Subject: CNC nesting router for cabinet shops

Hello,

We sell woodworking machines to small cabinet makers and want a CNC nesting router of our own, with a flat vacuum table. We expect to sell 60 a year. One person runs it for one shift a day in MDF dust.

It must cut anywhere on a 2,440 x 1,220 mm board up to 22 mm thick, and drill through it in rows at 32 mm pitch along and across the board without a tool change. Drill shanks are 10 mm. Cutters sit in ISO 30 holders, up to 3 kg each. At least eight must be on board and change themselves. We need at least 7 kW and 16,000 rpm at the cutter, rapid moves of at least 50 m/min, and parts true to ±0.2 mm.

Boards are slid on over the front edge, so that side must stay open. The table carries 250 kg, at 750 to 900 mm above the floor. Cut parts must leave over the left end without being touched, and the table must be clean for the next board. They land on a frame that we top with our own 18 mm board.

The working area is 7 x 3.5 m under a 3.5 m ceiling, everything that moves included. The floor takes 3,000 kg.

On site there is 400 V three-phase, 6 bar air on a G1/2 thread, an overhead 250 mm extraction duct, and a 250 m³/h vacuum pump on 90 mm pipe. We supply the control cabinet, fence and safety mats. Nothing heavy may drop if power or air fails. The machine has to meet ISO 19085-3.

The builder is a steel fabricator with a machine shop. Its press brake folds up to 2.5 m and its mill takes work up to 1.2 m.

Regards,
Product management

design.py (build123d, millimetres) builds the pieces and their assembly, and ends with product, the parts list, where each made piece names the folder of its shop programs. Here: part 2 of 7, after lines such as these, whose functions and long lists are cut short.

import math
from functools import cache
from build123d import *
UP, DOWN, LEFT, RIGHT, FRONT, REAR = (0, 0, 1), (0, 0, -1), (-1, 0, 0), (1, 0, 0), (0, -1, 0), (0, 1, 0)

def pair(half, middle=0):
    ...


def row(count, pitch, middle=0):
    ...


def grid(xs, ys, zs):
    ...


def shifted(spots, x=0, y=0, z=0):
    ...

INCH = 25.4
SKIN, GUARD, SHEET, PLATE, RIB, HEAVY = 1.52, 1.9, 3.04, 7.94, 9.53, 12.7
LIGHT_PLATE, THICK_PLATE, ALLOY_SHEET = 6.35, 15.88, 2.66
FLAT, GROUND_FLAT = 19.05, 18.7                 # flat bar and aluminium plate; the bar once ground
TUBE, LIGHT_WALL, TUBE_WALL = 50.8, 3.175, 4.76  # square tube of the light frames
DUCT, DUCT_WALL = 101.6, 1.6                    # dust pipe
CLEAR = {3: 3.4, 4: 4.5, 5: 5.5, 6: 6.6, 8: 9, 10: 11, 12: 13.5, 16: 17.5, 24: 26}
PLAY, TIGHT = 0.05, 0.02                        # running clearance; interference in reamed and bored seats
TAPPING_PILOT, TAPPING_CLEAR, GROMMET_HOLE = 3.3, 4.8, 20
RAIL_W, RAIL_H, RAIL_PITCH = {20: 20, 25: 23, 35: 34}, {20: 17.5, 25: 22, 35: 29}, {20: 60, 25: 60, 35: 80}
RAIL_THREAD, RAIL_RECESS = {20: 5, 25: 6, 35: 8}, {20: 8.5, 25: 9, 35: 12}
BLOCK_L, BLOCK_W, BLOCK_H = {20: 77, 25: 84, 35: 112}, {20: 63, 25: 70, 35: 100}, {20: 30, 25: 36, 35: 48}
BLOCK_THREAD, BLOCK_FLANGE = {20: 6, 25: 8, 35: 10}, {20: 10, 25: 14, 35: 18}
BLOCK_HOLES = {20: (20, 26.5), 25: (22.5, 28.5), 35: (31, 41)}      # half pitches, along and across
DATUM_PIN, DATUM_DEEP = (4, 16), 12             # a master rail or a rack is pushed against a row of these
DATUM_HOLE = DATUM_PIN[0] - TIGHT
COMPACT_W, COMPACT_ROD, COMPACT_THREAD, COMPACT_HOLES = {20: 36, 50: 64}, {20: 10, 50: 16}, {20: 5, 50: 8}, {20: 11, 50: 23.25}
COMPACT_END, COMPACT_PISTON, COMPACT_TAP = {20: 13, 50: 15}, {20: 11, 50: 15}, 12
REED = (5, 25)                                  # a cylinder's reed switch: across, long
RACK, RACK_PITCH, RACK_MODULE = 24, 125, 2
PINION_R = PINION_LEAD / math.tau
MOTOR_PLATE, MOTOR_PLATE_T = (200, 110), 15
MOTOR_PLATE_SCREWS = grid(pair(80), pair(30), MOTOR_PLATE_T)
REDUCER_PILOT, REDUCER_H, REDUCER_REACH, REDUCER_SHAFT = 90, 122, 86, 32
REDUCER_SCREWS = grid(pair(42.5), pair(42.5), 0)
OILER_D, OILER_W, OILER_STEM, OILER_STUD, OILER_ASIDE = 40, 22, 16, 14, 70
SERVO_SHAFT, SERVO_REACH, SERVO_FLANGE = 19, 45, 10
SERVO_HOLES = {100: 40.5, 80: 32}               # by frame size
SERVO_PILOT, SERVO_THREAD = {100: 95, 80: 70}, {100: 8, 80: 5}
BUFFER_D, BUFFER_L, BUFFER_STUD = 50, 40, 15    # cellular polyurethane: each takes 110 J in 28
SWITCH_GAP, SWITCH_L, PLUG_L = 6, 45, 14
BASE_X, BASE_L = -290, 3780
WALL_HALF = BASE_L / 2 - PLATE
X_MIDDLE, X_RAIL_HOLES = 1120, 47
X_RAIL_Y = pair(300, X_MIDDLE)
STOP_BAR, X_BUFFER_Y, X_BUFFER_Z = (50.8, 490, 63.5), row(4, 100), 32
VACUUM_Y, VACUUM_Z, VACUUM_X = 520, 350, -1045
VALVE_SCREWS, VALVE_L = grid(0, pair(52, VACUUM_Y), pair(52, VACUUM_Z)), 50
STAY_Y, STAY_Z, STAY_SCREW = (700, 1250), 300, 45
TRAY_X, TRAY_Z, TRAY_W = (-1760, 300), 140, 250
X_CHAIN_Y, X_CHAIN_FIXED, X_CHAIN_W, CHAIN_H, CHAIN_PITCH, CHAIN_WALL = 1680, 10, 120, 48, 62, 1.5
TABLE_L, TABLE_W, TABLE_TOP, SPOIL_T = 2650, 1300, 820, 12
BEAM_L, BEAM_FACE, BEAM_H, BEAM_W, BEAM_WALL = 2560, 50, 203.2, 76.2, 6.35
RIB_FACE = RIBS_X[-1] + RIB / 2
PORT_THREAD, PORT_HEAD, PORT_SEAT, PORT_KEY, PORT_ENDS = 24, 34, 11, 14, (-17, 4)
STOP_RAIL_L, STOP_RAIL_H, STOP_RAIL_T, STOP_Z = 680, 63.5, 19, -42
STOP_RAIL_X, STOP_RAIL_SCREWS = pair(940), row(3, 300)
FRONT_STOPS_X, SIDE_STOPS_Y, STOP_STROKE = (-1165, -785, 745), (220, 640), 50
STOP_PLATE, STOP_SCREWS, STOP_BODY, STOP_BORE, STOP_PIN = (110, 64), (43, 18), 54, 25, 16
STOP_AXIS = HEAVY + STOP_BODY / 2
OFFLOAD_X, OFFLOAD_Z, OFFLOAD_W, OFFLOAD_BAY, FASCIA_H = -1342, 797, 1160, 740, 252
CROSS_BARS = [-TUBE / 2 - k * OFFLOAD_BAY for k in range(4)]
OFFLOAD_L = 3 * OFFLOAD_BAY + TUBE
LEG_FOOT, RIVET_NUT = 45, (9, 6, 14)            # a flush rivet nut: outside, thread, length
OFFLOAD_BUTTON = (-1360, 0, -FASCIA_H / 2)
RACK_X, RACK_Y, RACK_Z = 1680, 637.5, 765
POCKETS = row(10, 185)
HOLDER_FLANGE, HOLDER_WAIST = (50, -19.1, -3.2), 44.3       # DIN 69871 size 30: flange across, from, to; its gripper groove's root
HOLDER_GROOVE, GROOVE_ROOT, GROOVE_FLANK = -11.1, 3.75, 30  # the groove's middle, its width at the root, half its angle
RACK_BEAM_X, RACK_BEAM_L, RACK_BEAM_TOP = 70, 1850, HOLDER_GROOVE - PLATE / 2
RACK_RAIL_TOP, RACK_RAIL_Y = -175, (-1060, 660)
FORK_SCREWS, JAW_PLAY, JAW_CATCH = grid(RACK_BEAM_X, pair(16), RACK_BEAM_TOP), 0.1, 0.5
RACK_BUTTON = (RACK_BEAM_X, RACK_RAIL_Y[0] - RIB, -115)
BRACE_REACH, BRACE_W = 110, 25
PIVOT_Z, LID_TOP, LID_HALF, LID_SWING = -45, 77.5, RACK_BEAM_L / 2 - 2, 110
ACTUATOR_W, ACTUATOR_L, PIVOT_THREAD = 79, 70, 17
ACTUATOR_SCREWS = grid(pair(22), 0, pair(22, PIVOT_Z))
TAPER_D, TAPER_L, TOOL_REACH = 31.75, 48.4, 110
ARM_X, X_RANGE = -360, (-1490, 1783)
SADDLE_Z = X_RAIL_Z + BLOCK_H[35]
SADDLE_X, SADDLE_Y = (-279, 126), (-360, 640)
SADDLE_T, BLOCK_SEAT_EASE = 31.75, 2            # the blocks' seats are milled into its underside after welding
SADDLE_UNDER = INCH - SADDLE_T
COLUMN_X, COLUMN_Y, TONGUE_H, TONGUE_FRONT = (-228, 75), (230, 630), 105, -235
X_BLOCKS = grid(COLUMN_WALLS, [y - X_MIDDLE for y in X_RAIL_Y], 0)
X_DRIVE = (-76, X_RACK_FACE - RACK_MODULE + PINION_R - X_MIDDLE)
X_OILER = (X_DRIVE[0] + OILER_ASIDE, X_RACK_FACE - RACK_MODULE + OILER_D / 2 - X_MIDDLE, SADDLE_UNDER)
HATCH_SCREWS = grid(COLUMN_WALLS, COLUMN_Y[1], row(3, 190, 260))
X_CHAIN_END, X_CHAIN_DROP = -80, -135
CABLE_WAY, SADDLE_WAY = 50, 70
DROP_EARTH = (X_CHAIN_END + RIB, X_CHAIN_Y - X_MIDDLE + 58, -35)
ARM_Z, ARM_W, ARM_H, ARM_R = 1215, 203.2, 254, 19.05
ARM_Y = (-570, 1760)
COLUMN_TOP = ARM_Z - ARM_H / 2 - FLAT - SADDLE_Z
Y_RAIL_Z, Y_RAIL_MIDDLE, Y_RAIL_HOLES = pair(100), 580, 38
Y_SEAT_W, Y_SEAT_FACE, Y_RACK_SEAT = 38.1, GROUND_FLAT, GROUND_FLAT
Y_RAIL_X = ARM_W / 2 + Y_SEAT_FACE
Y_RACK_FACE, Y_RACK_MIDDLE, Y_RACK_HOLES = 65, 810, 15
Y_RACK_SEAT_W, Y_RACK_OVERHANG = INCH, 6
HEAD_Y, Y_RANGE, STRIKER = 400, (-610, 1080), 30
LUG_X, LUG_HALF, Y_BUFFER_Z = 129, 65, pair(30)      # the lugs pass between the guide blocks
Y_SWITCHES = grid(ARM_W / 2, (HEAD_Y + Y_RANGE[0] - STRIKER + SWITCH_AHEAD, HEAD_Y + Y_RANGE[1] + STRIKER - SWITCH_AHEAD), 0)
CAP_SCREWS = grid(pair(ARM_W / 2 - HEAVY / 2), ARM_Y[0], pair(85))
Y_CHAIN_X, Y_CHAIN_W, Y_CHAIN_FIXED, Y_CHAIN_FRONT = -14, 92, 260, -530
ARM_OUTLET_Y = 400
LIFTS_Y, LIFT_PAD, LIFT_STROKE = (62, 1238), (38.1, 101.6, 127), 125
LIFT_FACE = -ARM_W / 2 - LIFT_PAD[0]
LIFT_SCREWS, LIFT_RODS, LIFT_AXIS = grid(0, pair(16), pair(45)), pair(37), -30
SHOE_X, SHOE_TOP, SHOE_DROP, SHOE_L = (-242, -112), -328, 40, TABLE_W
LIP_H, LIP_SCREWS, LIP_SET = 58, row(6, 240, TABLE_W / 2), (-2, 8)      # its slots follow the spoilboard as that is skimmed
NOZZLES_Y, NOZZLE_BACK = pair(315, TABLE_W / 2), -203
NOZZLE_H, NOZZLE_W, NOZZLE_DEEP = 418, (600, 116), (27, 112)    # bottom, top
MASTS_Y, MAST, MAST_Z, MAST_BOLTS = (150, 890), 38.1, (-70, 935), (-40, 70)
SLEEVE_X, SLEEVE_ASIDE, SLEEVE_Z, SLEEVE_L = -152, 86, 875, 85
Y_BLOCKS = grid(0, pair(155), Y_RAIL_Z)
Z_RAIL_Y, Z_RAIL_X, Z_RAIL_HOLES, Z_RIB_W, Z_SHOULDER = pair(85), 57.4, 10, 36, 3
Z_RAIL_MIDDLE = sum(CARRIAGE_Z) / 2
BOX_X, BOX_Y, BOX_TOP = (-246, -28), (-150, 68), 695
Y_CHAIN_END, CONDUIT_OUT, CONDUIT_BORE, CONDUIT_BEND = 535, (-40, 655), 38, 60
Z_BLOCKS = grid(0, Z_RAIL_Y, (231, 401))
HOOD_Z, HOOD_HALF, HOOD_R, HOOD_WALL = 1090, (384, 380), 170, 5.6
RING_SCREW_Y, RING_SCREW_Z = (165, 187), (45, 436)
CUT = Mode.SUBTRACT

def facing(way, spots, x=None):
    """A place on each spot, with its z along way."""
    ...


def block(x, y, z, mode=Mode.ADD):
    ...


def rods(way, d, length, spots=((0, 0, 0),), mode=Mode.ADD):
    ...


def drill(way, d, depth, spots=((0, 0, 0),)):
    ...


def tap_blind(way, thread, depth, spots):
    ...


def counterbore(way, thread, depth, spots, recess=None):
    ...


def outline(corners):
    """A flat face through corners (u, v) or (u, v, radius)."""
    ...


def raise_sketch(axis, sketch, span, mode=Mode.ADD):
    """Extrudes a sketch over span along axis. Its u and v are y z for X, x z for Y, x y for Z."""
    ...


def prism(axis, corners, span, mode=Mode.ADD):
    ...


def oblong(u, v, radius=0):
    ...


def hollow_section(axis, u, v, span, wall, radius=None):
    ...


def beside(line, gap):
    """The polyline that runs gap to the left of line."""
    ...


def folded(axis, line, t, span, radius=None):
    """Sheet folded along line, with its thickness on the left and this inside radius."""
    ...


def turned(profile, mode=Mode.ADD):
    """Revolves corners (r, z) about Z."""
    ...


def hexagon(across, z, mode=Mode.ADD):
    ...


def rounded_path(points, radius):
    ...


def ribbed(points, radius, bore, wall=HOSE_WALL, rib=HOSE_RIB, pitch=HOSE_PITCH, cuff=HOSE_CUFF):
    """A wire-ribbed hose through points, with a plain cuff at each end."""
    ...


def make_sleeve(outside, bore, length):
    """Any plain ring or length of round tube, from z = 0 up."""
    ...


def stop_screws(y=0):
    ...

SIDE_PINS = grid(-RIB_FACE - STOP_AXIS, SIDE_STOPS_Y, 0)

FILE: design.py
def make_port():
    """Hollow screw, M24 x 1.5, that leads the vacuum through the grid plate; it carries no load."""
    with BuildPart() as part:
        turned([(0, PORT_ENDS[1]), (PORT_HEAD / 2, PORT_ENDS[1]), (PORT_HEAD / 2, 0), (PORT_THREAD / 2, 0), (PORT_THREAD / 2, PORT_ENDS[0]),
                (0, PORT_ENDS[0])])
        drill(UP, PORT_KEY + 0.5, PORT_ENDS[1] - PORT_ENDS[0], [(0, 0, PORT_ENDS[0])])
        hexagon(PORT_KEY, PORT_ENDS, CUT)
    return part.part


def make_spoilboard():
    with BuildPart() as part:
        block(pair(TABLE_L / 2), (0, TABLE_W), (0, SPOIL_T))
        drill(UP, STOP_PIN + 2, SPOIL_T, SIDE_PINS)
    return part.part


def stop_rail_section():
    """Slotted rail, as (y, z); its back lies on y = 0."""
    slot = [(-STOP_RAIL_T, 4), (3 - STOP_RAIL_T, 4), (3 - STOP_RAIL_T, 7.5), (-6, 7.5), (-6, -7.5), (3 - STOP_RAIL_T, -7.5), (3 - STOP_RAIL_T, -4),
            (-STOP_RAIL_T, -4)]
    return [(0, -STOP_RAIL_H / 2), (0, STOP_RAIL_H / 2), (-STOP_RAIL_T, STOP_RAIL_H / 2),
            *((y, z + dz) for dz in pair(STOP_SCREWS[1])[::-1] for y, z in slot), (-STOP_RAIL_T, -STOP_RAIL_H / 2)]


def make_stop_rail():
    with BuildPart() as part:
        prism("X", stop_rail_section(), pair(STOP_RAIL_L / 2))
        counterbore(REAR, 6, STOP_RAIL_T, grid(STOP_RAIL_SCREWS, -STOP_RAIL_T, 0), 7)
    return part.part


def make_slot_nut():
    with BuildPart() as part:
        block(pair(10), (0, 6), pair(7.2))
        drill(REAR, 6, 6)
    return part.part


STOP_BODY_SCREWS = grid(pair(19), 0, 0)


def make_stop_plate():
    """Carries a stop cylinder; its back lies on y = 0."""
    with BuildPart() as part:
        prism("Y", oblong(pair(STOP_PLATE[0] / 2), pair(STOP_PLATE[1] / 2), 5), (-HEAVY, 0))
        drill(FRONT, CLEAR[6], HEAVY, stop_screws())
        drill(FRONT, 6, HEAVY, STOP_BODY_SCREWS)
    return part.part


STOP_PIN_Z, STOP_PISTON, STOP_REED = (-75, 58), (-60, -48), (0, STOP_BORE / 2 + 3 - STOP_AXIS, -110)


def make_stop_cylinder():
    with BuildPart() as part:
        prism("Z", oblong(pair(STOP_BODY / 2), pair(STOP_BODY / 2, -STOP_AXIS), 7), (-70, 28))
        rods(DOWN, STOP_BORE + 2, 95, [(0, -STOP_AXIS, -70)])
        rods(UP, *REED, [STOP_REED])
        drill(UP, STOP_PIN + 2 * PLAY, 130, [(0, -STOP_AXIS, -100)])
        drill(UP, STOP_BORE, STOP_PISTON[1] - STOP_PISTON[0] + STOP_STROKE, [(0, -STOP_AXIS, STOP_PISTON[0])])
        drill(FRONT, CLEAR[6], STOP_BODY, shifted(STOP_BODY_SCREWS, y=-HEAVY))
    return part.part


def make_stop_pin():
    r, piston = STOP_PIN / 2, STOP_BORE / 2 - PLAY
    with BuildPart() as part:
        turned([(0, STOP_PIN_Z[0]), (r, STOP_PIN_Z[0]), (r, STOP_PISTON[0]), (piston, STOP_PISTON[0]), (piston, STOP_PISTON[1]), (r, STOP_PISTON[1]),
                (r, STOP_PIN_Z[1] - 1), (r - 1, STOP_PIN_Z[1]), (0, STOP_PIN_Z[1])])
    return part.part


def make_gauge():
    """Vacuum gauge with its face toward +z."""
    with BuildPart() as part:
        turned([(0, -10), (6, -10), (6, 0), (38, 0), (40, 3), (40, 28), (37, 31), (34, 31), (34, 25), (0, 25)])
        with Locations((0, 0, 25)):
            with PolarLocations(28, 11, -45, 297):
                Box(7, 1.2, 1, mode=CUT)
        prism("Z", [(3, -1), (-20, 20), (1, -3), (6, -6)], (25, 26.5))
    return part.part


def make_coupler():
    with BuildPart() as part:
        turned([(3, -9), (6, -9), (6, 0), (11, 0), (11, 26), (8, 30), (3, 30)])
        hexagon(22, (0, 8))
        drill(UP, 6, 8)
    return part.part


def make_screw_plug():
    """Shuts a spare outlet."""
    with BuildPart() as part:
        turned([(0, -9), (6, -9), (6, 0), (8.5, 0), (8.5, 3), (0, 3)])
        hexagon(6, (-4, 3), CUT)
    return part.part


AIR_COIL_PATH = [(0, 0, -55), (-45, 0, -130), (-45, 0, -305), (60, 0, -305), (60, 0, -225)]


def make_air_coil():
    """Coiled hose with its elbow plug, hanging from a coupler. The coil is drawn as rings"""
    with BuildPart() as part:
        ribbed(AIR_COIL_PATH, 45, 30, 9, 2.5, 20, 6)
        rods(REAR, 5.9, 34)
        rods(REAR, 18, 18, [(0, -9, 0)])
        rods(DOWN, 12, 50)
        rods(Vector(AIR_COIL_PATH[1]) - Vector(AIR_COIL_PATH[0]), 36, 12, [Vector(AIR_COIL_PATH[0]) + Vector(4, 0, 7)])
    return part.part


def make_blow_gun():
    with BuildPart() as part:
        rods(DOWN, 30, 5)
        prism("Y", [(-16, 0), (16, 0), (4, 95, 8), (14, 135, 8), (-8, 160, 5), (-30, 150, 5), (-24, 90, 8)], pair(11))
        rods((-0.35, 0, 1), 7, 45, [(-18, 0, 150)])
    return part.part


def make_pedal_hood():
    with BuildPart() as part:
        folded("Y", [(-65, 8), (-65, 140), (65, 140), (65, 8)], 3, (-120, 110), 18)
        prism("X", [(-121, 75), (-70, 145), (-121, 145)], pair(70), CUT)
        block(pair(68), (-120, 113), (0, 8))
        prism("Y", [(-68, 8), (68, 8), (68, 143, 21), (-68, 143, 21)], (110, 113))
    return part.part


def make_treadle():
    with BuildPart() as part:
        prism("X", [(-95, 8), (100, 8), (100, 62, 8), (30, 62, 8), (-95, 34, 6)], pair(42))
    return part.part


def make_stop_button():
    """Emergency stop in its box; its back lies on y = 0"""
    with BuildPart() as part:
        block(pair(STOP_PLATE[0] / 2), (-4, 0), pair(STOP_PLATE[1] / 2))
        prism("Y", oblong(pair(33), pair(32), 6), (-42, -4))
        rods(FRONT, 22, 8, [(0, -42, 0)])
        rods(FRONT, 40, 12, [(0, -50, 0)])
        drill(FRONT, CLEAR[6], 4, stop_screws())
    return part.part


def make_tool_probe():
    """Tool-length probe on its bracket, just beyond the table's end"""
    with BuildPart() as part:
        block(pair(STOP_PLATE[0] / 2), (-4, 0), pair(STOP_PLATE[1] / 2))
        block(pair(25), (-130, -4), (-32, -22))
        rods(UP, 36, 45, [(0, -105, -22)])
        rods(UP, 24, 22, [(0, -105, 23)])
        drill(FRONT, CLEAR[6], 4, stop_screws())
    return part.part


# ================================================================ vacuum and air supply

def make_vacuum_valve():
    """Air-worked wafer valve along x, from the end plate outward."""
    with BuildPart() as part:
        prism("X", oblong(pair(66), pair(66), 14), (-VALVE_L, 0))
        block((-VALVE_L, 0), (66, 190), pair(35))
        rods(LEFT, 14, PLUG_L, [(-VALVE_L, 160, 0)])
        drill(LEFT, 70, VALVE_L)
        drill(REAR, 10 + 2 * PLAY, 130, [(-VALVE_L / 2, -50, 0)])
        drill(LEFT, CLEAR[8], VALVE_L, shifted(VALVE_SCREWS, y=-VACUUM_Y, z=-VACUUM_Z))
    return part.part


def make_valve_disc():
    with BuildPart() as part:
        rods(RIGHT, 69.6, 3, [(-1.5, 0, 0)])
        rods(REAR, 10, 129.8, [(0, -49.9, 0)])
    return part.part


VACUUM_PIPE_PATH = [(-10, 0, 0), (-265, 0, 0), (-265, 0, -265), (-265, 700, -265)]


def make_vacuum_pipe():
    """PVC pipe 90 from the valve down and back to the pump."""
    path = rounded_path(VACUUM_PIPE_PATH, 70)
    with BuildPart() as part:
        for d, mode in ((90, Mode.ADD), (81.4, CUT)):
            sweep(Face(Wire.make_circle(d / 2, Plane(VACUUM_PIPE_PATH[0], z_dir=LEFT))), path, mode=mode)
        for way, spot in ((LEFT, (-150, 0, 0)), (DOWN, (-265, 0, -72)), (DOWN, (-265, 0, -153)), (REAR, (-265, 75, -265))):
            with Locations(*facing(way, [spot])):
                add(make_sleeve(102, 88, 40))
        prism("X", oblong(pair(66), pair(66), 14), (-10, 0))
        drill(LEFT, 81.4, 10)
        drill(LEFT, CLEAR[8], 10, shifted(VALVE_SCREWS, y=-VACUUM_Y, z=-VACUUM_Z))
    return part.part


G_HALF = (20.955, 1.814)        # G1/2, ISO 228


def make_air_cock():
    """Ball valve on a mounting stud, with a G1/2 inlet toward -x and its outlet toward +y."""
    with BuildPart() as part:
        rods(RIGHT, 16, 10)
        rods(LEFT, 30, 60)
        rods(LEFT, 27, 35, [(-60, 0, 0)])
        rods(REAR, 18, 24, [(-45, 0, 0)])
        rods(UP, 12, 28, [(-30, 0, 0)])
        block((-38, -20), (-85, 9), (28, 32))
        drill(LEFT, 10, 55, [(-40, 0, 0)])
        drill(RIGHT, G_HALF[0], 15, [(-95, 0, 0)])
        drill(REAR, 8, 24, [(-45, 0, 0)])
    return part.part


def make_air_unit():
    """Two filters and a regulator side by side along y on one bracket, standing out toward -x"""
    with BuildPart() as part:
        block((-4, 0), pair(75), (-30, 15))
        block((-60, -4), pair(75), (-60, -15))
        rods(DOWN, 42, 95, grid(-34, pair(50), -60))
        rods(UP, 36, 50, [(-34, 0, -15)])
        rods(LEFT, 40, 20, [(-60, 0, -38)])
        drill(LEFT, CLEAR[6], 4, grid(0, pair(50), 0))
    return part.part


def make_connector():
    """Heavy-duty keyed socket where the cabinet's cables plug in"""
    with BuildPart() as part:
        block(pair(30), pair(80), (0, 5))
        prism("Z", oblong(pair(30), pair(60), 6), (5, 85))
        block((20, 30), pair(50), (20, 70), CUT)
        block((20, 26), (30, 50), (20, 30))
        drill(UP, CLEAR[6], 5, grid(0, pair(70), 0))
    return part.part


# ================================================================ offload frame and tool rack

def make_square_tube(length, screws=(), size=TUBE, wall=LIGHT_WALL):
    """Along z from 0. screws, as (z, thread), go in through the -x wall and bear on the inside of the +x wall."""
    with BuildPart() as part:
        hollow_section("Z", pair(size / 2), pair(size / 2), (0, length), wall)
        for z, d in screws:
            counterbore(RIGHT, d, size, [(-size / 2, 0, z)], wall)
    return part.part


FASCIA_SCREWS = grid([x + 60 * (-1 if k == 0 else 1) for k, x in enumerate(CROSS_BARS)], GUARD, -INCH / 2 - 2)
OFFLOAD_RAIL_Y = (GUARD + TUBE / 2, OFFLOAD_W - TUBE / 2)
CROSS_BAR_L = OFFLOAD_RAIL_Y[1] - OFFLOAD_RAIL_Y[0] - TUBE


def make_offload_rail():
    with BuildPart() as part:
        hollow_section("X", pair(TUBE / 2), (-INCH, 0), (-OFFLOAD_L, 0), LIGHT_WALL)
        drill(REAR, RIVET_NUT[0], LIGHT_WALL, [(x, -TUBE / 2, z) for x, _, z in FASCIA_SCREWS])
    return part.part


def make_fascia():
    with BuildPart() as part:
        folded("X", [(40, GUARD), (0, GUARD), (0, GUARD - FASCIA_H), (25, GUARD - FASCIA_H)], GUARD, (-OFFLOAD_L, 0), 2 * GUARD)
        drill(FRONT, CLEAR[6], GUARD, FASCIA_SCREWS + shifted(stop_screws(GUARD), *OFFLOAD_BUTTON))
    return part.part


TIE_L = -OFFLOAD_X - RIB_FACE


def make_leg_foot():
    """Levelling foot with a ribbed square plug for the tube; the plug is drawn with its ribs pressed flat"""
    plug = TUBE / 2 - LIGHT_WALL
    with BuildPart() as part:
        turned([(0, 0), (40, 0), (40, 8), (14, 20), (8, 20), (8, LEG_FOOT - 5), (0, LEG_FOOT - 5)])
        prism("Z", oblong(pair(TUBE / 2), pair(TUBE / 2), 2 * LIGHT_WALL), (LEG_FOOT - 5, LEG_FOOT))
        prism("Z", oblong(pair(plug), pair(plug), LIGHT_WALL), (LEG_FOOT, LEG_FOOT + 30))
    return part.part


def make_rack_beam():
    with BuildPart() as part:
        hollow_section("Y", pair(TUBE / 2, RACK_BEAM_X), (RACK_BEAM_TOP - TUBE, RACK_BEAM_TOP), pair(RACK_BEAM_L / 2), BEAM_WALL)
        drill(DOWN, 6, BEAM_WALL, [s for y in POCKETS for s in shifted(FORK_SCREWS, y=y)])
    return part.part


def make_rack_end(front=False):
    """The rear one is tapped for the pivot screw; the front one carries the actuator, and lets its keyed shaft turn."""
    half = ACTUATOR_W / 2 + 1
    with BuildPart() as part:
        prism("Y", oblong((-half, RACK_BEAM_X + TUBE / 2 + 6), (PIVOT_Z - half, RACK_BEAM_TOP), 6), (0, THICK_PLATE))
        drill(REAR, CLEAR[16] if front else 16, THICK_PLATE, [(0, 0, PIVOT_Z)])
        if front:
            drill(REAR, 6, THICK_PLATE, ACTUATOR_SCREWS)
    return part.part


def make_button_plate():
    """Closes the rack rail's front end, and carries a stop button"""
    with BuildPart() as part:
        prism("Y", oblong(pair(STOP_PLATE[0] / 2), (RACK_RAIL_TOP - TUBE - 5 - RACK_BUTTON[2], STOP_PLATE[1] / 2), 8), (0, RIB))
        drill(REAR, 6, RIB, stop_screws())
    return part.part


def make_rack_brace():
    """Lies in the corner between the rack's rail and its first leg."""
    inner = BRACE_REACH - BRACE_W * math.sqrt(2)
    with BuildPart() as part:
        prism("X", [(inner, 0), (BRACE_REACH, 0), (0, -BRACE_REACH), (0, -inner)], pair(RIB / 2))
    return part.part


STAY_L = RACK_X + RACK_BEAM_X - TUBE / 2 - BASE_X - BASE_L / 2 - RIB


def make_stay_plate():
    with BuildPart() as part:
        prism("X", oblong(pair(STAY_SCREW + 18), pair(36), 8), (0, RIB))
        drill(RIGHT, CLEAR[8], RIB, grid(0, pair(STAY_SCREW), 0))
    return part.part


FLANK = math.tan(math.radians(GROOVE_FLANK))
JAW_SEAT, JAW_THROAT = HOLDER_WAIST / 2 + JAW_PLAY, HOLDER_WAIST / 2 - JAW_CATCH
JAW_BEVEL = (PLATE - GROOVE_ROOT) / 2           # down each face; it reaches JAW_BEVEL / FLANK into the jaw
JAW_LINE = [(-24, JAW_THROAT + 4.5), (-7, JAW_THROAT), (0, JAW_THROAT)]


def make_fork():
    """Springy jaws, bevelled on both faces to the holder's V groove, that snap round its waist; they open toward -x."""
    levels = [(JAW_BEVEL / FLANK, 0), (0, JAW_BEVEL), (0, PLATE - JAW_BEVEL), (JAW_BEVEL / FLANK, PLATE)]
    mouths = [Pos(Z=z) * outline([*beside(JAW_LINE, back), *((x, -y) for x, y in beside(JAW_LINE, back)[::-1])]) for back, z in levels]
    with BuildPart() as part:
        prism("Z", oblong((-20, RACK_BEAM_X + 20), pair(32), 3), (0, PLATE))
        turned([(0, 0), *((JAW_SEAT + back, z) for back, z in levels), (0, PLATE)], CUT)
        loft(mouths, ruled=True, mode=CUT)
        drill(UP, CLEAR[6], PLATE, shifted(FORK_SCREWS, z=-RACK_BEAM_TOP))
    return part.part


TAPER = [(TAPER_D / 2, 0), (TAPER_D / 2 - TAPER_L * 7 / 48, TAPER_L)]      # ISO 30, 7:24


def make_tool_holder():
    """ISO 30 holder to DIN 69871, with pull stud and ER32 nut; z = 0 on the gauge line."""
    rim, waist, (_, low, high) = HOLDER_FLANGE[0] / 2, HOLDER_WAIST / 2, HOLDER_FLANGE
    root, mouth = pair(GROOVE_ROOT / 2, HOLDER_GROOVE), pair(GROOVE_ROOT / 2 + (rim - waist) * FLANK, HOLDER_GROOVE)
    with BuildPart() as part:
        turned([(0, -30), (6, -30), (6, -62), (21, -62), (25, -58), (25, -38), (20, -38), (20, low), (rim, low), (rim, mouth[0]), (waist, root[0]),
                (waist, root[1]), (rim, mouth[1]), (rim, high), (TAPER_D / 2, high), *TAPER,
                (4.5, TAPER_L), (4.5, 66), (6.5, 68), (6.5, 71), (5, 72.4), (0, 72.4)])
    return part.part


def make_cutter(d, length, reach=TOOL_REACH):
    """Router bit on a 12 shank, with two gullets; z = 0 on the holder's gauge line."""
    with BuildPart() as part:
        rods(DOWN, 12, reach - 30, [(0, 0, -30)])
        rods(UP, d, length, [(0, 0, -reach)])
        for side in (-1, 1):
            block((0, side * d), (side * d / 6, side * d), (-reach, length - reach), CUT)
    return part.part


LID_LINE = [(72, LID_TOP - 14), (58, LID_TOP), (-48, LID_TOP), (-62, LID_TOP - 30)]


def make_rack_lid():
    with BuildPart() as part:
        folded("Y", LID_LINE, ALLOY_SHEET, pair(LID_HALF), 2 * ALLOY_SHEET)
    return part.part


def make_lid_arm():
    under, corner = beside(LID_LINE, ALLOY_SHEET + 0.01), 2 * ALLOY_SHEET + 1
    with BuildPart() as part:
        prism("Y", [under[0], (*under[1], corner), (*under[2], corner), under[3], (-20, PIVOT_Z + 30), (-20, PIVOT_Z - 20, 12),
                    (20, PIVOT_Z - 20, 12), (20, PIVOT_Z + 70)], pair(LIGHT_PLATE / 2))
        drill(REAR, 12.2, LIGHT_PLATE, [(0, -LIGHT_PLATE / 2, PIVOT_Z)])
        block(pair(2.1), pair(LIGHT_PLATE), (PIVOT_Z, PIVOT_Z + 8), CUT)
    return part.part


def make_lid_actuator():
    """Air vane actuator with a reed switch for each end; its face lies on y = 0 and its body toward -y."""
    with BuildPart() as part:
        prism("Y", oblong(pair(ACTUATOR_W / 2), pair(ACTUATOR_W / 2), 14), (-ACTUATOR_L, 0))
        rods(FRONT, *REED, grid(pair(6), -ACTUATOR_L + REED[1], -ACTUATOR_W / 2))
        drill(FRONT, 12 + 2 * PLAY, 45)
        drill(FRONT, 30, 25, [(0, -10, 0)])
        drill(FRONT, CLEAR[6], ACTUATOR_L, shifted(ACTUATOR_SCREWS, z=-PIVOT_Z))
    return part.part


def make_actuator_shaft():
    with BuildPart() as part:
        rods(REAR, 12, 74, [(0, -44, 0)])
        rods(FRONT, 29, 25 - 2 * PLAY, [(0, -10 - PLAY, 0)])
        block(pair(2), (10, 30), (0, 7.5))
    return part.part


def make_pivot_stud():
    """Hexagon set screw with a dog point, DIN 561 M16x25."""
    with BuildPart() as part:
        turned([(0, -25), (5.5, -25), (6, -24.5), (6, -PIVOT_THREAD), (8, -PIVOT_THREAD), (8, 0), (0, 0)])
        hexagon(18, (0, 11))
    return part.part

# ================================================================ guides and drives, all bought but their plates

def rail_section(size, play=0):
    half, top = RAIL_W[size] / 2 + play, RAIL_H[size] + play
    side = [(half, 0), (half, 0.3 * top), (half - 3.5, 0.3 * top + 3.5), (half - 3.5, top - 8.5), (half, top - 5), (half, top - 2), (half - 2, top)]
    return side + [(-y, z) for y, z in side[::-1]]


def rail_holes(size, count):
    return row(count, RAIL_PITCH[size])


def make_rail(size, count):
    """Profile rail along x, standing on z = 0."""
    spots = grid(rail_holes(size, count), 0, RAIL_H[size])
    with BuildPart() as part:
        prism("X", rail_section(size), pair(count * RAIL_PITCH[size] / 2 - 10))
        drill(DOWN, RAIL_THREAD[size] + 1, RAIL_H[size], spots)
        drill(DOWN, 1.5 * RAIL_THREAD[size] + 2, RAIL_RECESS[size], spots)
    return part.part


def block_holes(size):
    return grid(pair(BLOCK_HOLES[size][0]), pair(BLOCK_HOLES[size][1]), BLOCK_H[size])


@cache
def make_guide_block(size):
    """Flanged ball block with end caps and wipers, on the rail's origin."""
    top, core, steel = BLOCK_H[size], RAIL_W[size] + 1, BLOCK_HOLES[size][0] + 8
    with BuildPart() as part:
        prism("X", [(-core, 6), (core, 6), (core, top - 4), (core - 3, top - 1), (3 - core, top - 1), (-core, top - 4)], pair(BLOCK_L[size] / 2))
        block(pair(steel), pair(BLOCK_W[size] / 2), (top - BLOCK_FLANGE[size], top))
        prism("X", rail_section(size, PLAY), pair(BLOCK_L[size]), CUT)
        drill(DOWN, BLOCK_THREAD[size], BLOCK_FLANGE[size], block_holes(size))
    return part.part


def make_rack(count):
    """Ground helical rack in butted lengths, along x, drawn to its pitch line and without teeth; the tips lie on y = 0"""
    with BuildPart() as part:
        block(pair(count * RACK_PITCH / 2), (-RACK, -RACK_MODULE - PLAY), (0, RACK))
        counterbore(DOWN, 6, RACK, grid(row(count, RACK_PITCH), 9 - RACK, RACK), 7)
    return part.part


KEY = (10, 3)       # width, and height over the reducer's shaft


def make_pinion():
    """Shrunk on the reducer's keyed shaft; z = 0 on the reducer's flange. It is drawn to its pitch circle"""
    bore = (REDUCER_SHAFT - 0.04) / 2
    with BuildPart() as part:
        turned([(bore, -REDUCER_REACH), (PINION_R, -REDUCER_REACH), (PINION_R, RACK - REDUCER_REACH), (25, RACK - REDUCER_REACH), (25, -45),
                (bore, -45)])
        block((0, REDUCER_SHAFT / 2 + KEY[1] + 0.2), pair(KEY[0] / 2), (-REDUCER_REACH, -45), CUT)
    return part.part


def servo_holes(frame, z=0):
    return grid(pair(SERVO_HOLES[frame]), pair(SERVO_HOLES[frame]), z)


def make_reducer():
    with BuildPart() as part:
        turned([(0, -28), (REDUCER_PILOT / 2 - 1, -28), (REDUCER_PILOT / 2 - 0.02, -27), (REDUCER_PILOT / 2 - 0.02, 0), (47.5, 0), (47.5, 92),
                (0, 92)])
        prism("Z", oblong(pair(50.5), pair(50.5), 6), (0, 14))
        prism("Z", oblong(pair(50), pair(50), 6), (92, REDUCER_H))
        drill(DOWN, SERVO_PILOT[100], 5, [(0, 0, REDUCER_H)])
        drill(UP, 40, REDUCER_H + 28, [(0, 0, -28)])
        drill(UP, 70, 88, [(0, 0, 0)])
        drill(UP, 8, 14, REDUCER_SCREWS)
        drill(DOWN, 8, 18, servo_holes(100, REDUCER_H))
    return part.part


def make_reducer_output():
    with BuildPart() as part:
        turned([(0, -REDUCER_REACH), (REDUCER_SHAFT / 2 - 1, -REDUCER_REACH), (REDUCER_SHAFT / 2, 1 - REDUCER_REACH), (REDUCER_SHAFT / 2, -45),
                (20 - PLAY, -45), (20 - PLAY, PLAY), (34, PLAY), (34, 60), (0, 60)])
        block((0, REDUCER_SHAFT / 2 + KEY[1]), pair(KEY[0] / 2), (4 - REDUCER_REACH, -48))
    return part.part


def make_reducer_input():
    with BuildPart() as part:
        turned([(0, 60.1), (30, 60.1), (30, 88 - PLAY), (20 - PLAY, 88 - PLAY), (20 - PLAY, 112), (0, 112)])
        drill(DOWN, SERVO_SHAFT, 112 - REDUCER_H + SERVO_REACH, [(0, 0, 112)])
        block((0, SERVO_SHAFT / 2 + 2.7), pair(3), (REDUCER_H - SERVO_REACH, 112), CUT)
    return part.part


def make_servo(frame, length):
    """Brushless servo with encoder cap and two keyed plugs; z = 0 on its flange."""
    half = frame / 2
    with BuildPart() as part:
        prism("Z", oblong(pair(half), pair(half), 6), (0, length))
        drill(UP, 1.7 * SERVO_THREAD[frame] + 5, length, servo_holes(frame, SERVO_FLANGE))
        for x, y, _ in servo_holes(frame):
            block((x, 2 * x), (y * 0.8, 2 * y), (SERVO_FLANGE, length), CUT)
            block((x * 0.8, 2 * x), (y, 2 * y), (SERVO_FLANGE, length), CUT)
        rods(DOWN, SERVO_PILOT[frame] - 0.04, 3)
        rods(UP, 0.7 * frame, 28, [(0, 0, length)])
        rods(REAR, 24, 22, [(0, half, length - 22)])
        rods(REAR, 18, half - 0.35 * frame + 23, [(0, 0.35 * frame - 1, length + 15)])
        drill(UP, SERVO_SHAFT + 2 * PLAY, length - 5, [(0, 0, -3)])
        drill(UP, frame / 2, length - 40, [(0, 0, 20)])
        drill(UP, CLEAR[SERVO_THREAD[frame]], SERVO_FLANGE, servo_holes(frame))
    return part.part


def make_servo_rotor(frame, length):
    with BuildPart() as part:
        rods(UP, SERVO_SHAFT, length - 10 + SERVO_REACH, [(0, 0, -SERVO_REACH)])
        rods(UP, frame / 2 - 1, length - 40 - 2 * PLAY, [(0, 0, 20 + PLAY)])
        block((0, SERVO_SHAFT / 2 + 2.5), pair(3), (3 - SERVO_REACH, -12))
    return part.part


def make_motor_plate():
    """Carries a reducer; its slots set the mesh."""
    with BuildPart() as part:
        prism("Z", oblong(pair(MOTOR_PLATE[0] / 2), pair(MOTOR_PLATE[1] / 2), 8), (0, MOTOR_PLATE_T))
        drill(UP, REDUCER_PILOT, MOTOR_PLATE_T)
        counterbore(UP, 8, MOTOR_PLATE_T, REDUCER_SCREWS)
        with BuildSketch() as slots:
            with Locations(*(s[:2] for s in MOTOR_PLATE_SCREWS)):
                SlotCenterToCenter(5, CLEAR[10], rotation=90)
        extrude(slots.sketch, MOTOR_PLATE_T, mode=CUT)
    return part.part


def make_rack_oiler(reach):
    """Felt wheel that rolls on a rack, oiled through its stem; z = 0 on its shoulder. It is drawn still and to its pitch circle"""
    with BuildPart() as part:
        turned([(0, -reach), (OILER_D / 2, -reach), (OILER_D / 2, OILER_W - reach), (OILER_STEM / 2, OILER_W - reach), (OILER_STEM / 2, 0),
                (6, 0), (6, OILER_STUD), (0, OILER_STUD)])
    return part.part


def make_buffer():
    with BuildPart() as part:
        turned([(0, -BUFFER_STUD), (5, -BUFFER_STUD), (5, 0), (BUFFER_D / 2, 0), (BUFFER_D / 2, BUFFER_L, 4), (0, BUFFER_L)])
    return part.part


def compact_holes(bore, z=0):
    return grid(pair(COMPACT_HOLES[bore]), pair(COMPACT_HOLES[bore]), z)


def compact_length(bore, stroke):
    return 2 * COMPACT_END[bore] + COMPACT_PISTON[bore] + stroke


def compact_reeds(bore, stroke):
    """Where the reed switches start, on its -y side."""
    return grid(0, -COMPACT_W[bore] / 2, (COMPACT_END[bore], compact_length(bore, stroke) - COMPACT_END[bore] - REED[1]))


def make_compact_cylinder(bore, stroke):
    """It stands on z = 0, with its rod downward."""
    half = COMPACT_W[bore] / 2
    with BuildPart() as part:
        prism("Z", oblong(pair(half), pair(half), 4), (0, compact_length(bore, stroke)))
        rods(UP, *REED, compact_reeds(bore, stroke))
        drill(UP, COMPACT_ROD[bore] + 2 * PLAY, COMPACT_END[bore])
        drill(UP, bore, COMPACT_PISTON[bore] + stroke, [(0, 0, COMPACT_END[bore])])
        drill(UP, COMPACT_THREAD[bore], COMPACT_TAP, compact_holes(bore))
    return part.part


def make_compact_rod(bore, stroke, reach, stud=0):
    """Piston and rod, drawn in. The rod ends at reach under the cylinder, in an M10 stud or, without one, in an M6 hole."""
    piston = COMPACT_END[bore] + stroke
    with BuildPart() as part:
        rods(UP, bore - 2 * PLAY, COMPACT_PISTON[bore], [(0, 0, piston)])
        rods(DOWN, COMPACT_ROD[bore], piston + reach, [(0, 0, piston)])
        if stud:
            rods(DOWN, 10, stud, [(0, 0, -reach)])
        else:
            drill(UP, 6, COMPACT_TAP, [(0, 0, -reach)])
    return part.part


def make_home_switch():
    """M12 inductive switch with its plug; z = 0 on its sensing face, which looks along +z."""
    with BuildPart() as part:
        rods(DOWN, 12, SWITCH_L)
        rods(DOWN, 9, PLUG_L, [(0, 0, -SWITCH_L)])
    return part.part


def chain_foot_screws(width):
    return grid(pair(width / 2 - 24), 22, 0)


def chain_flange_screws(width):
    return [(a, b) for a in pair(width / 2 - 14) for b in pair(CHAIN_H / 2 + 13)]


def make_cable_chain(width, run):
    """Cable chain in the y z plane. run: its centre line from the fixed foot to the flange, which faces +y.
    Its hinged links are drawn as one thin piece, without their ribs or the end combs to which the cables are tied"""
    path = rounded_path([(y, z, 0) for y, z in run], min(abs(run[2][1] - run[1][1]) / 2 - 6, 130))
    count = round((path.length - 30) / CHAIN_PITCH)
    pins = [path.position_at(k / count * (1 - 30 / path.length)) for k in range(count + 1)]
    links = [Pos((a + b) / 2) * Rot(Z=math.degrees(math.atan2(b.Y - a.Y, b.X - a.X))) for a, b in zip(pins, pins[1:])]
    (foot_y, foot_z), (end_y, end_z), half = run[0], run[-1], width / 2
    with BuildSketch() as plates:
        with Locations(*links):
            Rectangle(CHAIN_PITCH - 16, CHAIN_H - 8)
        with Locations(*pins):
            Circle(CHAIN_H / 2 - 1)
            Circle(5, mode=CUT)
    with BuildSketch() as bars:
        with Locations(*links):
            with Locations((0, CHAIN_H / 2 - 5), (0, 5 - CHAIN_H / 2)):
                Rectangle(18, CHAIN_WALL)
    with BuildPart() as part:
        for side in (-1, 1):
            raise_sketch("X", plates.sketch, (side * half, side * (half - CHAIN_WALL)))
        raise_sketch("X", bars.sketch, pair(half - 1))
        block(pair(half), (foot_y - 12, foot_y + 36), (foot_z - CHAIN_H / 2, foot_z - CHAIN_H / 2 + 5))
        drill(UP, CLEAR[6], 5, shifted(chain_foot_screws(width), y=foot_y, z=foot_z - CHAIN_H / 2))
        block(pair(half), (end_y - 20, end_y), pair(CHAIN_H / 2 - 2, end_z))
        block(pair(half), (end_y - 5, end_y), pair(CHAIN_H / 2 + 22, end_z))
        block(pair(half - 7), (end_y - 20, end_y), pair(CHAIN_H / 2 - 4, end_z), CUT)
        drill(FRONT, CLEAR[6], 5, [(a, end_y, end_z + b) for a, b in chain_flange_screws(width)])
    return part.part


X_CHAIN_LOW, X_CHAIN_HIGH = TRAY_Z + SHEET + CHAIN_H / 2, SADDLE_Z + X_CHAIN_DROP
X_CHAIN_BEND = -1060
X_CHAIN_RUN = [(X_CHAIN_FIXED, X_CHAIN_LOW), (X_CHAIN_BEND, X_CHAIN_LOW), (X_CHAIN_BEND, X_CHAIN_HIGH), (ARM_X + X_CHAIN_END - BASE_X, X_CHAIN_HIGH)]
Y_CHAIN_LOW = ARM_H / 2 + CHAIN_H / 2
Y_CHAIN_RUN = [(Y_CHAIN_FIXED, Y_CHAIN_LOW), (Y_CHAIN_FRONT, Y_CHAIN_LOW), (Y_CHAIN_FRONT, Y_CHAIN_LOW + 250), (HEAD_Y + BOX_Y[0] - 100, Y_CHAIN_END),
               (HEAD_Y + BOX_Y[0], Y_CHAIN_END)]

# ================================================================ saddle, column and arm

def under_blocks(blocks, size, turn):
    """The tapped holes of guide blocks that stand on these spots; turn gives a hole's place from (along, across)."""
    return [tuple(v + w for v, w in zip(spot, turn(a, b))) for spot in blocks for a, b, _ in block_holes(size)]


X_BLOCK_SCREWS = under_blocks(X_BLOCKS, 35, lambda a, b: (a, b, INCH))
Y_BLOCK_SCREWS = under_blocks(Y_BLOCKS, 25, lambda a, b: (INCH, a, b))
Z_BLOCK_SCREWS = under_blocks(Z_BLOCKS, 25, lambda a, b: (INCH, b, a))
X_PLATE_SCREWS = shifted(MOTOR_PLATE_SCREWS, *X_DRIVE, INCH)
SADDLE_CABLE_WAY = (0, X_CHAIN_Y - X_MIDDLE, SADDLE_UNDER)
FRONT_SEAT, REAR_SEAT = (pair(BLOCK_W[35] / 2, y - X_MIDDLE) for y in X_RAIL_Y)
BLOCK_SEATS = [(SADDLE_Y[0], FRONT_SEAT[1] + BLOCK_SEAT_EASE), (REAR_SEAT[0], REAR_SEAT[1] + BLOCK_SEAT_EASE)]
X_STRIKERS = (BASE_X - WALL_HALF + STOP_BAR[0] + BUFFER_L - ARM_X - X_RANGE[0], BASE_X + WALL_HALF - STOP_BAR[0] - BUFFER_L - ARM_X - X_RANGE[1] - FLAT)


def make_saddle():
    """The rear blocks lie against their seat's front shoulder, which squares the arm to the rails."""
    with BuildPart() as part:
        prism("Z", oblong(SADDLE_X, SADDLE_Y, 15), (SADDLE_UNDER, INCH))
        for seat in BLOCK_SEATS:
            block(SADDLE_X, seat, (SADDLE_UNDER, 0), CUT)
        drill(DOWN, REDUCER_PILOT + 20, SADDLE_T, [(*X_DRIVE, INCH)])
        drill(UP, SADDLE_WAY, SADDLE_T, [SADDLE_CABLE_WAY])
        prism("Z", oblong((COLUMN_X[0] + 55, COLUMN_X[1] - 55), (-200, 170), 50), (SADDLE_UNDER, INCH), CUT)
        drill(DOWN, CLEAR[10], INCH, X_BLOCK_SCREWS)
        drill(DOWN, 10, SADDLE_T, shifted(X_PLATE_SCREWS, z=-MOTOR_PLATE_T))
        drill(UP, 12, SADDLE_T, [X_OILER])
    return part.part


def make_column_side():
    """Runs on under the table as a tongue. It stands on z = 0."""
    top = COLUMN_TOP - INCH
    with BuildPart() as part:
        prism("X", [(SADDLE_Y[0] + 15, 0), (COLUMN_Y[1], 0), (COLUMN_Y[1], top), (COLUMN_Y[0], top), (COLUMN_Y[0], TONGUE_H - INCH),
                    (SADDLE_Y[0] + 15, TONGUE_H - INCH)], pair(HEAVY / 2))
        tap_blind(FRONT, 6, 14, [(0, y, z - INCH) for x, y, z in HATCH_SCREWS if x > 0])
    return part.part


def make_plate(length, width, t):
    with BuildPart() as part:
        block(pair(length / 2), pair(width / 2), (0, t))
    return part.part


COLUMN_W, COLUMN_MIDDLE = COLUMN_X[1] - COLUMN_X[0], sum(COLUMN_X) / 2
TONGUE_L = COLUMN_Y[0] - TONGUE_FRONT


def make_column_top():
    with BuildPart() as part:
        prism("Z", oblong((COLUMN_X[0] - 12, ARM_W / 2), (COLUMN_Y[0] - 12, COLUMN_Y[1]), 8), (0, FLAT))
        drill(UP, SADDLE_WAY, FLAT, [(*SADDLE_CABLE_WAY[:2], 0)])
    return part.part


OIL_PUMP_Z, OIL_LEAD_Z, OIL_LINE_Z, OIL_PUMP_H, OIL_PLUG_Y = 330, 415, 140, (-150, 45), 25


def make_hatch():
    """Shuts the column behind the X drive, with vents for the servo; it carries the oil pump."""
    with BuildPart() as part:
        prism("Y", oblong((COLUMN_X[0] - 4, COLUMN_X[1] + 4), (INCH + 2, COLUMN_TOP - 2), 6), (COLUMN_Y[1], COLUMN_Y[1] + LIGHT_PLATE))
        drill(REAR, CLEAR[6], LIGHT_PLATE, HATCH_SCREWS)
        drill(REAR, 6, LIGHT_PLATE, grid(pair(60, COLUMN_MIDDLE), COLUMN_Y[1], OIL_PUMP_Z))
        drill(REAR, GROMMET_HOLE, LIGHT_PLATE, grid(COLUMN_MIDDLE, COLUMN_Y[1], (OIL_LEAD_Z, OIL_LINE_Z)))
        drill(REAR, 10, LIGHT_PLATE, grid(row(7, 30, COLUMN_MIDDLE), COLUMN_Y[1], (70, 100, 450, 475)))
    return part.part


def make_oil_pump():
    """Timed oil pump for blocks, racks and ball nut; its back lies on y = 0"""
    with BuildPart() as part:
        block(pair(72), (0, 4), pair(14))
        prism("Z", oblong(pair(48), (0, 95), 8), OIL_PUMP_H)
        rods(REAR, 40, 14, [(0, 95, 15)])
        rods(UP, 26, 12, [(-20, 65, OIL_PUMP_H[1])])
        rods(UP, 14, PLUG_L, [(0, OIL_PLUG_Y, OIL_PUMP_H[1])])
        drill(REAR, CLEAR[6], 4, grid(pair(60), 0, 0))
    return part.part


def make_chain_drop():
    """Hangs under the saddle and drives the X chain."""
    with BuildPart() as part:
        prism("X", [(-75, SADDLE_UNDER), (-75, X_CHAIN_DROP - 55, 8), (75, X_CHAIN_DROP - 55, 8), (75, SADDLE_UNDER)], (0, RIB))
        prism("X", oblong(pair(X_CHAIN_W / 2 - 7), pair(CHAIN_H / 2 - 3, X_CHAIN_DROP), 6), (0, RIB), CUT)
        drill(RIGHT, 6, RIB, [(0, a, X_CHAIN_DROP + b) for a, b in chain_flange_screws(X_CHAIN_W)])
        drill(LEFT, CLEAR[6], RIB, shifted([DROP_EARTH], -X_CHAIN_END, -SADDLE_CABLE_WAY[1]))
    return part.part


MAST_SCREWS = grid(-ARM_W / 2, MASTS_Y, MAST_BOLTS)
Y_CHAIN_SCREWS = shifted(chain_foot_screws(Y_CHAIN_W), Y_CHAIN_X, Y_CHAIN_FIXED, ARM_H / 2)


def make_arm():
    with BuildPart() as part:
        hollow_section("Y", pair(ARM_W / 2), pair(ARM_H / 2), ARM_Y, HEAVY, ARM_R)
        drill(UP, CABLE_WAY, HEAVY, [(0, X_CHAIN_Y, -ARM_H / 2)])
        drill(DOWN, CABLE_WAY, HEAVY, [(Y_CHAIN_X, ARM_OUTLET_Y, ARM_H / 2)])
        drill(LEFT, 12, HEAVY, Y_SWITCHES)
        drill(DOWN, 6, HEAVY, Y_CHAIN_SCREWS)
        drill(RIGHT, 10, HEAVY, MAST_SCREWS)
        tap_blind(REAR, 6, 16, CAP_SCREWS)
        tap_blind(FRONT, 6, 16, shifted(CAP_SCREWS, y=ARM_Y[1] - ARM_Y[0]))
    return part.part


def make_arm_cap():
    """Covers the arm's end; its ears hide the ends of the rail seats."""
    left, right, ear, top = -ARM_W / 2 - 3, ARM_W / 2 + 3, Y_RAIL_X + 3, ARM_H / 2 + 2
    with BuildPart() as part:
        prism("Y", [(left, top, 6), (left, 28 - top), (left + 16, -top), (ear, -top, 3), (ear, 24 - top, 3), (right, 32 - top), (right, top - 32),
                    (ear, top - 24, 3), (ear, top, 3)], (-SHEET, 0))
        drill(FRONT, CLEAR[6], SHEET, shifted(CAP_SCREWS, y=-ARM_Y[0]))
    return part.part


Y_DATUM_PINS = grid(row(5, 540), -(RAIL_W[25] + DATUM_PIN[0]) / 2, Y_SEAT_FACE)
Y_SEATS = grid(ARM_W / 2, Y_RAIL_MIDDLE, Y_RAIL_Z)


def make_y_seat():
    """Welded on the arm, then ground for a Y rail. Along x, standing on z = 0."""
    with BuildPart() as part:
        block(pair(Y_RAIL_MIDDLE - ARM_Y[0]), pair(Y_SEAT_W / 2), (0, Y_SEAT_FACE))
        drill(UP, 6, Y_SEAT_FACE, grid(rail_holes(25, Y_RAIL_HOLES), 0, 0))
        drill(DOWN, DATUM_HOLE, Y_SEAT_FACE, Y_DATUM_PINS)
    return part.part


Y_RACK_PINS = grid(row(Y_RACK_HOLES // 2 + 1, 2 * RACK_PITCH), -RACK - DATUM_PIN[0] / 2, Y_RACK_SEAT)


def make_y_rack_seat():
    """It stands back behind the rack's teeth, clear of the pinion."""
    with BuildPart() as part:
        block(pair(Y_RACK_HOLES * RACK_PITCH / 2), (-Y_RACK_OVERHANG - Y_RACK_SEAT_W, -Y_RACK_OVERHANG), (0, Y_RACK_SEAT))
        drill(UP, 6, Y_RACK_SEAT, grid(row(Y_RACK_HOLES, RACK_PITCH), 9 - RACK, 0))
        drill(DOWN, DATUM_HOLE, Y_RACK_SEAT, Y_RACK_PINS)
    return part.part


LUGS_Y = (HEAD_Y + Y_RANGE[0] - STRIKER - BUFFER_L, HEAD_Y + Y_RANGE[1] + STRIKER + BUFFER_L)


def make_buffer_lug():
    """Carries two buffers, one above the other"""
    tip, half = LUG_X + BUFFER_D / 2 - 1, Y_BUFFER_Z[1] + BUFFER_D / 2 + 5
    with BuildPart() as part:
        prism("Y", [(ARM_W / 2, -LUG_HALF), (tip, -half, 5), (tip, half, 5), (ARM_W / 2, LUG_HALF)], (0, FLAT))
        drill(REAR, 10, FLAT, grid(LUG_X, 0, Y_BUFFER_Z))
    return part.part


# ================================================================ sweeper

def make_lift_pad():
    with BuildPart() as part:
        block((0, LIFT_PAD[0]), pair(LIFT_PAD[1] / 2), pair(LIFT_PAD[2] / 2))
        tap_blind(RIGHT, 8, 20, LIFT_SCREWS)
    return part.part


YOKE_T, LIFT_PISTON, LIFT_LOCK, LIFT_CAP = 15, (120, 135), (65, 105), (250, 270)
LIFT_REEDS = grid(LIFT_AXIS, 26, (LIFT_PISTON[0], LIFT_CAP[0] - REED[1]))


def make_lift_cylinder():
    """Air cylinder 40 on its rod lock and guide block; the block's back lies on x = 0. The lock's spring holds the rod when the air fails."""
    with BuildPart() as part:
        block((2 * LIFT_AXIS, 0), pair(54), pair(65))
        prism("Z", oblong(pair(26, LIFT_AXIS), pair(26), 8), (LIFT_LOCK[1], LIFT_CAP[0]))
        for span in (LIFT_LOCK, LIFT_CAP):
            prism("Z", oblong(pair(28, LIFT_AXIS), pair(28), 5), span)
        rods(UP, *REED, LIFT_REEDS)
        drill(UP, 16 + 2 * PLAY, 130, grid(LIFT_AXIS, LIFT_RODS, -65))
        drill(UP, 12 + 2 * PLAY, 200, [(LIFT_AXIS, 0, -65)])
        drill(UP, 40, LIFT_PISTON[1] - LIFT_PISTON[0] + LIFT_STROKE, [(LIFT_AXIS, 0, LIFT_PISTON[0])])
        counterbore(RIGHT, 8, -2 * LIFT_AXIS, shifted(LIFT_SCREWS, x=2 * LIFT_AXIS), 16)
    return part.part


YOKE_SCREWS = grid(LIFT_AXIS, pair(19), SHOE_TOP + YOKE_T)


def make_lift_rods():
    with BuildPart() as part:
        block(pair(22, LIFT_AXIS), pair(50), (SHOE_TOP, SHOE_TOP + YOKE_T))
        rods(UP, 16, 70 - SHOE_TOP, grid(LIFT_AXIS, LIFT_RODS, SHOE_TOP))
        rods(UP, 12, LIFT_PISTON[0] - SHOE_TOP, [(LIFT_AXIS, 0, SHOE_TOP)])
        rods(UP, 40 - 2 * PLAY, LIFT_PISTON[1] - LIFT_PISTON[0], [(LIFT_AXIS, 0, LIFT_PISTON[0])])
        drill(DOWN, CLEAR[6], YOKE_T, YOKE_SCREWS)
    return part.part


SHOE_SCREWS = [s for y in LIFTS_Y for s in shifted(YOKE_SCREWS, LIFT_FACE, y)]
LIP_X, LIP_Z, LIP_T = SHOE_X[0] + SHEET, SHOE_TOP - 28, 10


def make_sweeper_shoe():
    """Channel, open below, with a suction slot under each nozzle."""
    with BuildPart() as part:
        folded("Y", [(SHOE_X[1], SHOE_TOP - SHOE_DROP), (SHOE_X[1], SHOE_TOP), (SHOE_X[0], SHOE_TOP), (SHOE_X[0], SHOE_TOP - SHOE_DROP)], SHEET,
               pair(SHOE_L / 2, TABLE_W / 2))
        for y in NOZZLES_Y:
            prism("Z", oblong((NOZZLE_BACK - 21, NOZZLE_BACK - 4), pair(NOZZLE_W[0] / 2 - 20, y), 6), (SHOE_TOP - SHEET, SHOE_TOP), CUT)
        drill(DOWN, CLEAR[6], SHEET, shifted(SHOE_SCREWS, z=-YOKE_T))
        drill(RIGHT, CLEAR[6], SHEET, grid(SHOE_X[0], LIP_SCREWS, LIP_Z))
    return part.part


def make_sweeper_lip():
    """Comes down behind the sheet at the end of X, and pushes the cut parts off; it runs 1 mm over the spoilboard."""
    foot = TABLE_TOP + 1 - ARM_Z
    with BuildPart() as part:
        block((0, LIP_T), pair(SHOE_L / 2, TABLE_W / 2), (foot, foot + LIP_H))
        with BuildSketch(Plane.YZ) as slots:
            with Locations(*((y, LIP_Z + sum(LIP_SET) / 2) for y in LIP_SCREWS)):
                SlotCenterToCenter(LIP_SET[1] - LIP_SET[0], CLEAR[6], rotation=90)
        extrude(slots.sketch, LIP_T, mode=CUT)
    return part.part


NOZZLE_EDGE = math.hypot(NOZZLE_H, (NOZZLE_W[0] - NOZZLE_W[1]) / 2)
NOZZLE_LEAN = math.degrees(math.atan2(NOZZLE_DEEP[1] - NOZZLE_DEEP[0], NOZZLE_H))


def make_nozzle_back():
    """Tapered back with a side folded up along each slanted edge. It lies on z = 0, its height along y."""
    bottom, top, outer = NOZZLE_W[0] / 2, NOZZLE_W[1] / 2, 2 * SKIN
    with BuildPart() as part:
        prism("Z", [(-bottom, 0), (bottom, 0), (top, NOZZLE_H), (-top, NOZZLE_H)], (0, SKIN))
        edge = Plane((bottom, 0, 0), (NOZZLE_H, bottom - top, 0), UP)
        with BuildPart(mode=Mode.PRIVATE) as side:
            folded("Y", [(-1, 0), (outer, 0), (outer, NOZZLE_DEEP[1] + 5)], SKIN, (2, NOZZLE_EDGE - 3.2))
            prism("X", [(0, NOZZLE_DEEP[0]), (NOZZLE_EDGE, NOZZLE_DEEP[1]), (NOZZLE_EDGE, 200), (0, 200)], (0, 10), CUT)
        add([edge.location * side.part, (edge.location * side.part).mirror(Plane.YZ)])
    return part.part


def make_nozzle_front():
    bottom, top, length = NOZZLE_W[0] / 2 + 3, NOZZLE_W[1] / 2 + 3, NOZZLE_H / math.cos(math.radians(NOZZLE_LEAN)) - 0.3
    with BuildPart() as part:
        prism("Z", [(-bottom, 0.2), (bottom, 0.2), (top, length), (-top, length)], (0, SKIN))
    return part.part


def make_nozzle_top():
    with BuildPart() as part:
        block(pair(NOZZLE_DEEP[1] / 2 + 2), pair(NOZZLE_W[1] / 2 + 5), (0, SKIN))
        drill(UP, DUCT - 2 * DUCT_WALL, SKIN)
    return part.part


def make_sleeve_lug():
    with BuildPart() as part:
        with BuildSketch(Plane.YZ) as lug:
            Circle(DUCT / 2 + 14)
            with Locations((-SLEEVE_ASIDE - MAST / 2 + 4, -40)):
                Rectangle(SLEEVE_ASIDE, 80, align=Align.MIN)
            Circle(DUCT / 2 + 0.2, mode=CUT)
        extrude(lug.sketch, TUBE_WALL)
    return part.part


# ================================================================ carriage

Z_RAIL_SCREWS = grid(Z_RAIL_X, Z_RAIL_Y, [Z_RAIL_MIDDLE + z for z in rail_holes(25, Z_RAIL_HOLES)])
RING_SCREWS = grid(INCH, [s * y for s in (-1, 1) for y in RING_SCREW_Y], [HOOD_Z + z - ARM_Z for z in RING_SCREW_Z])
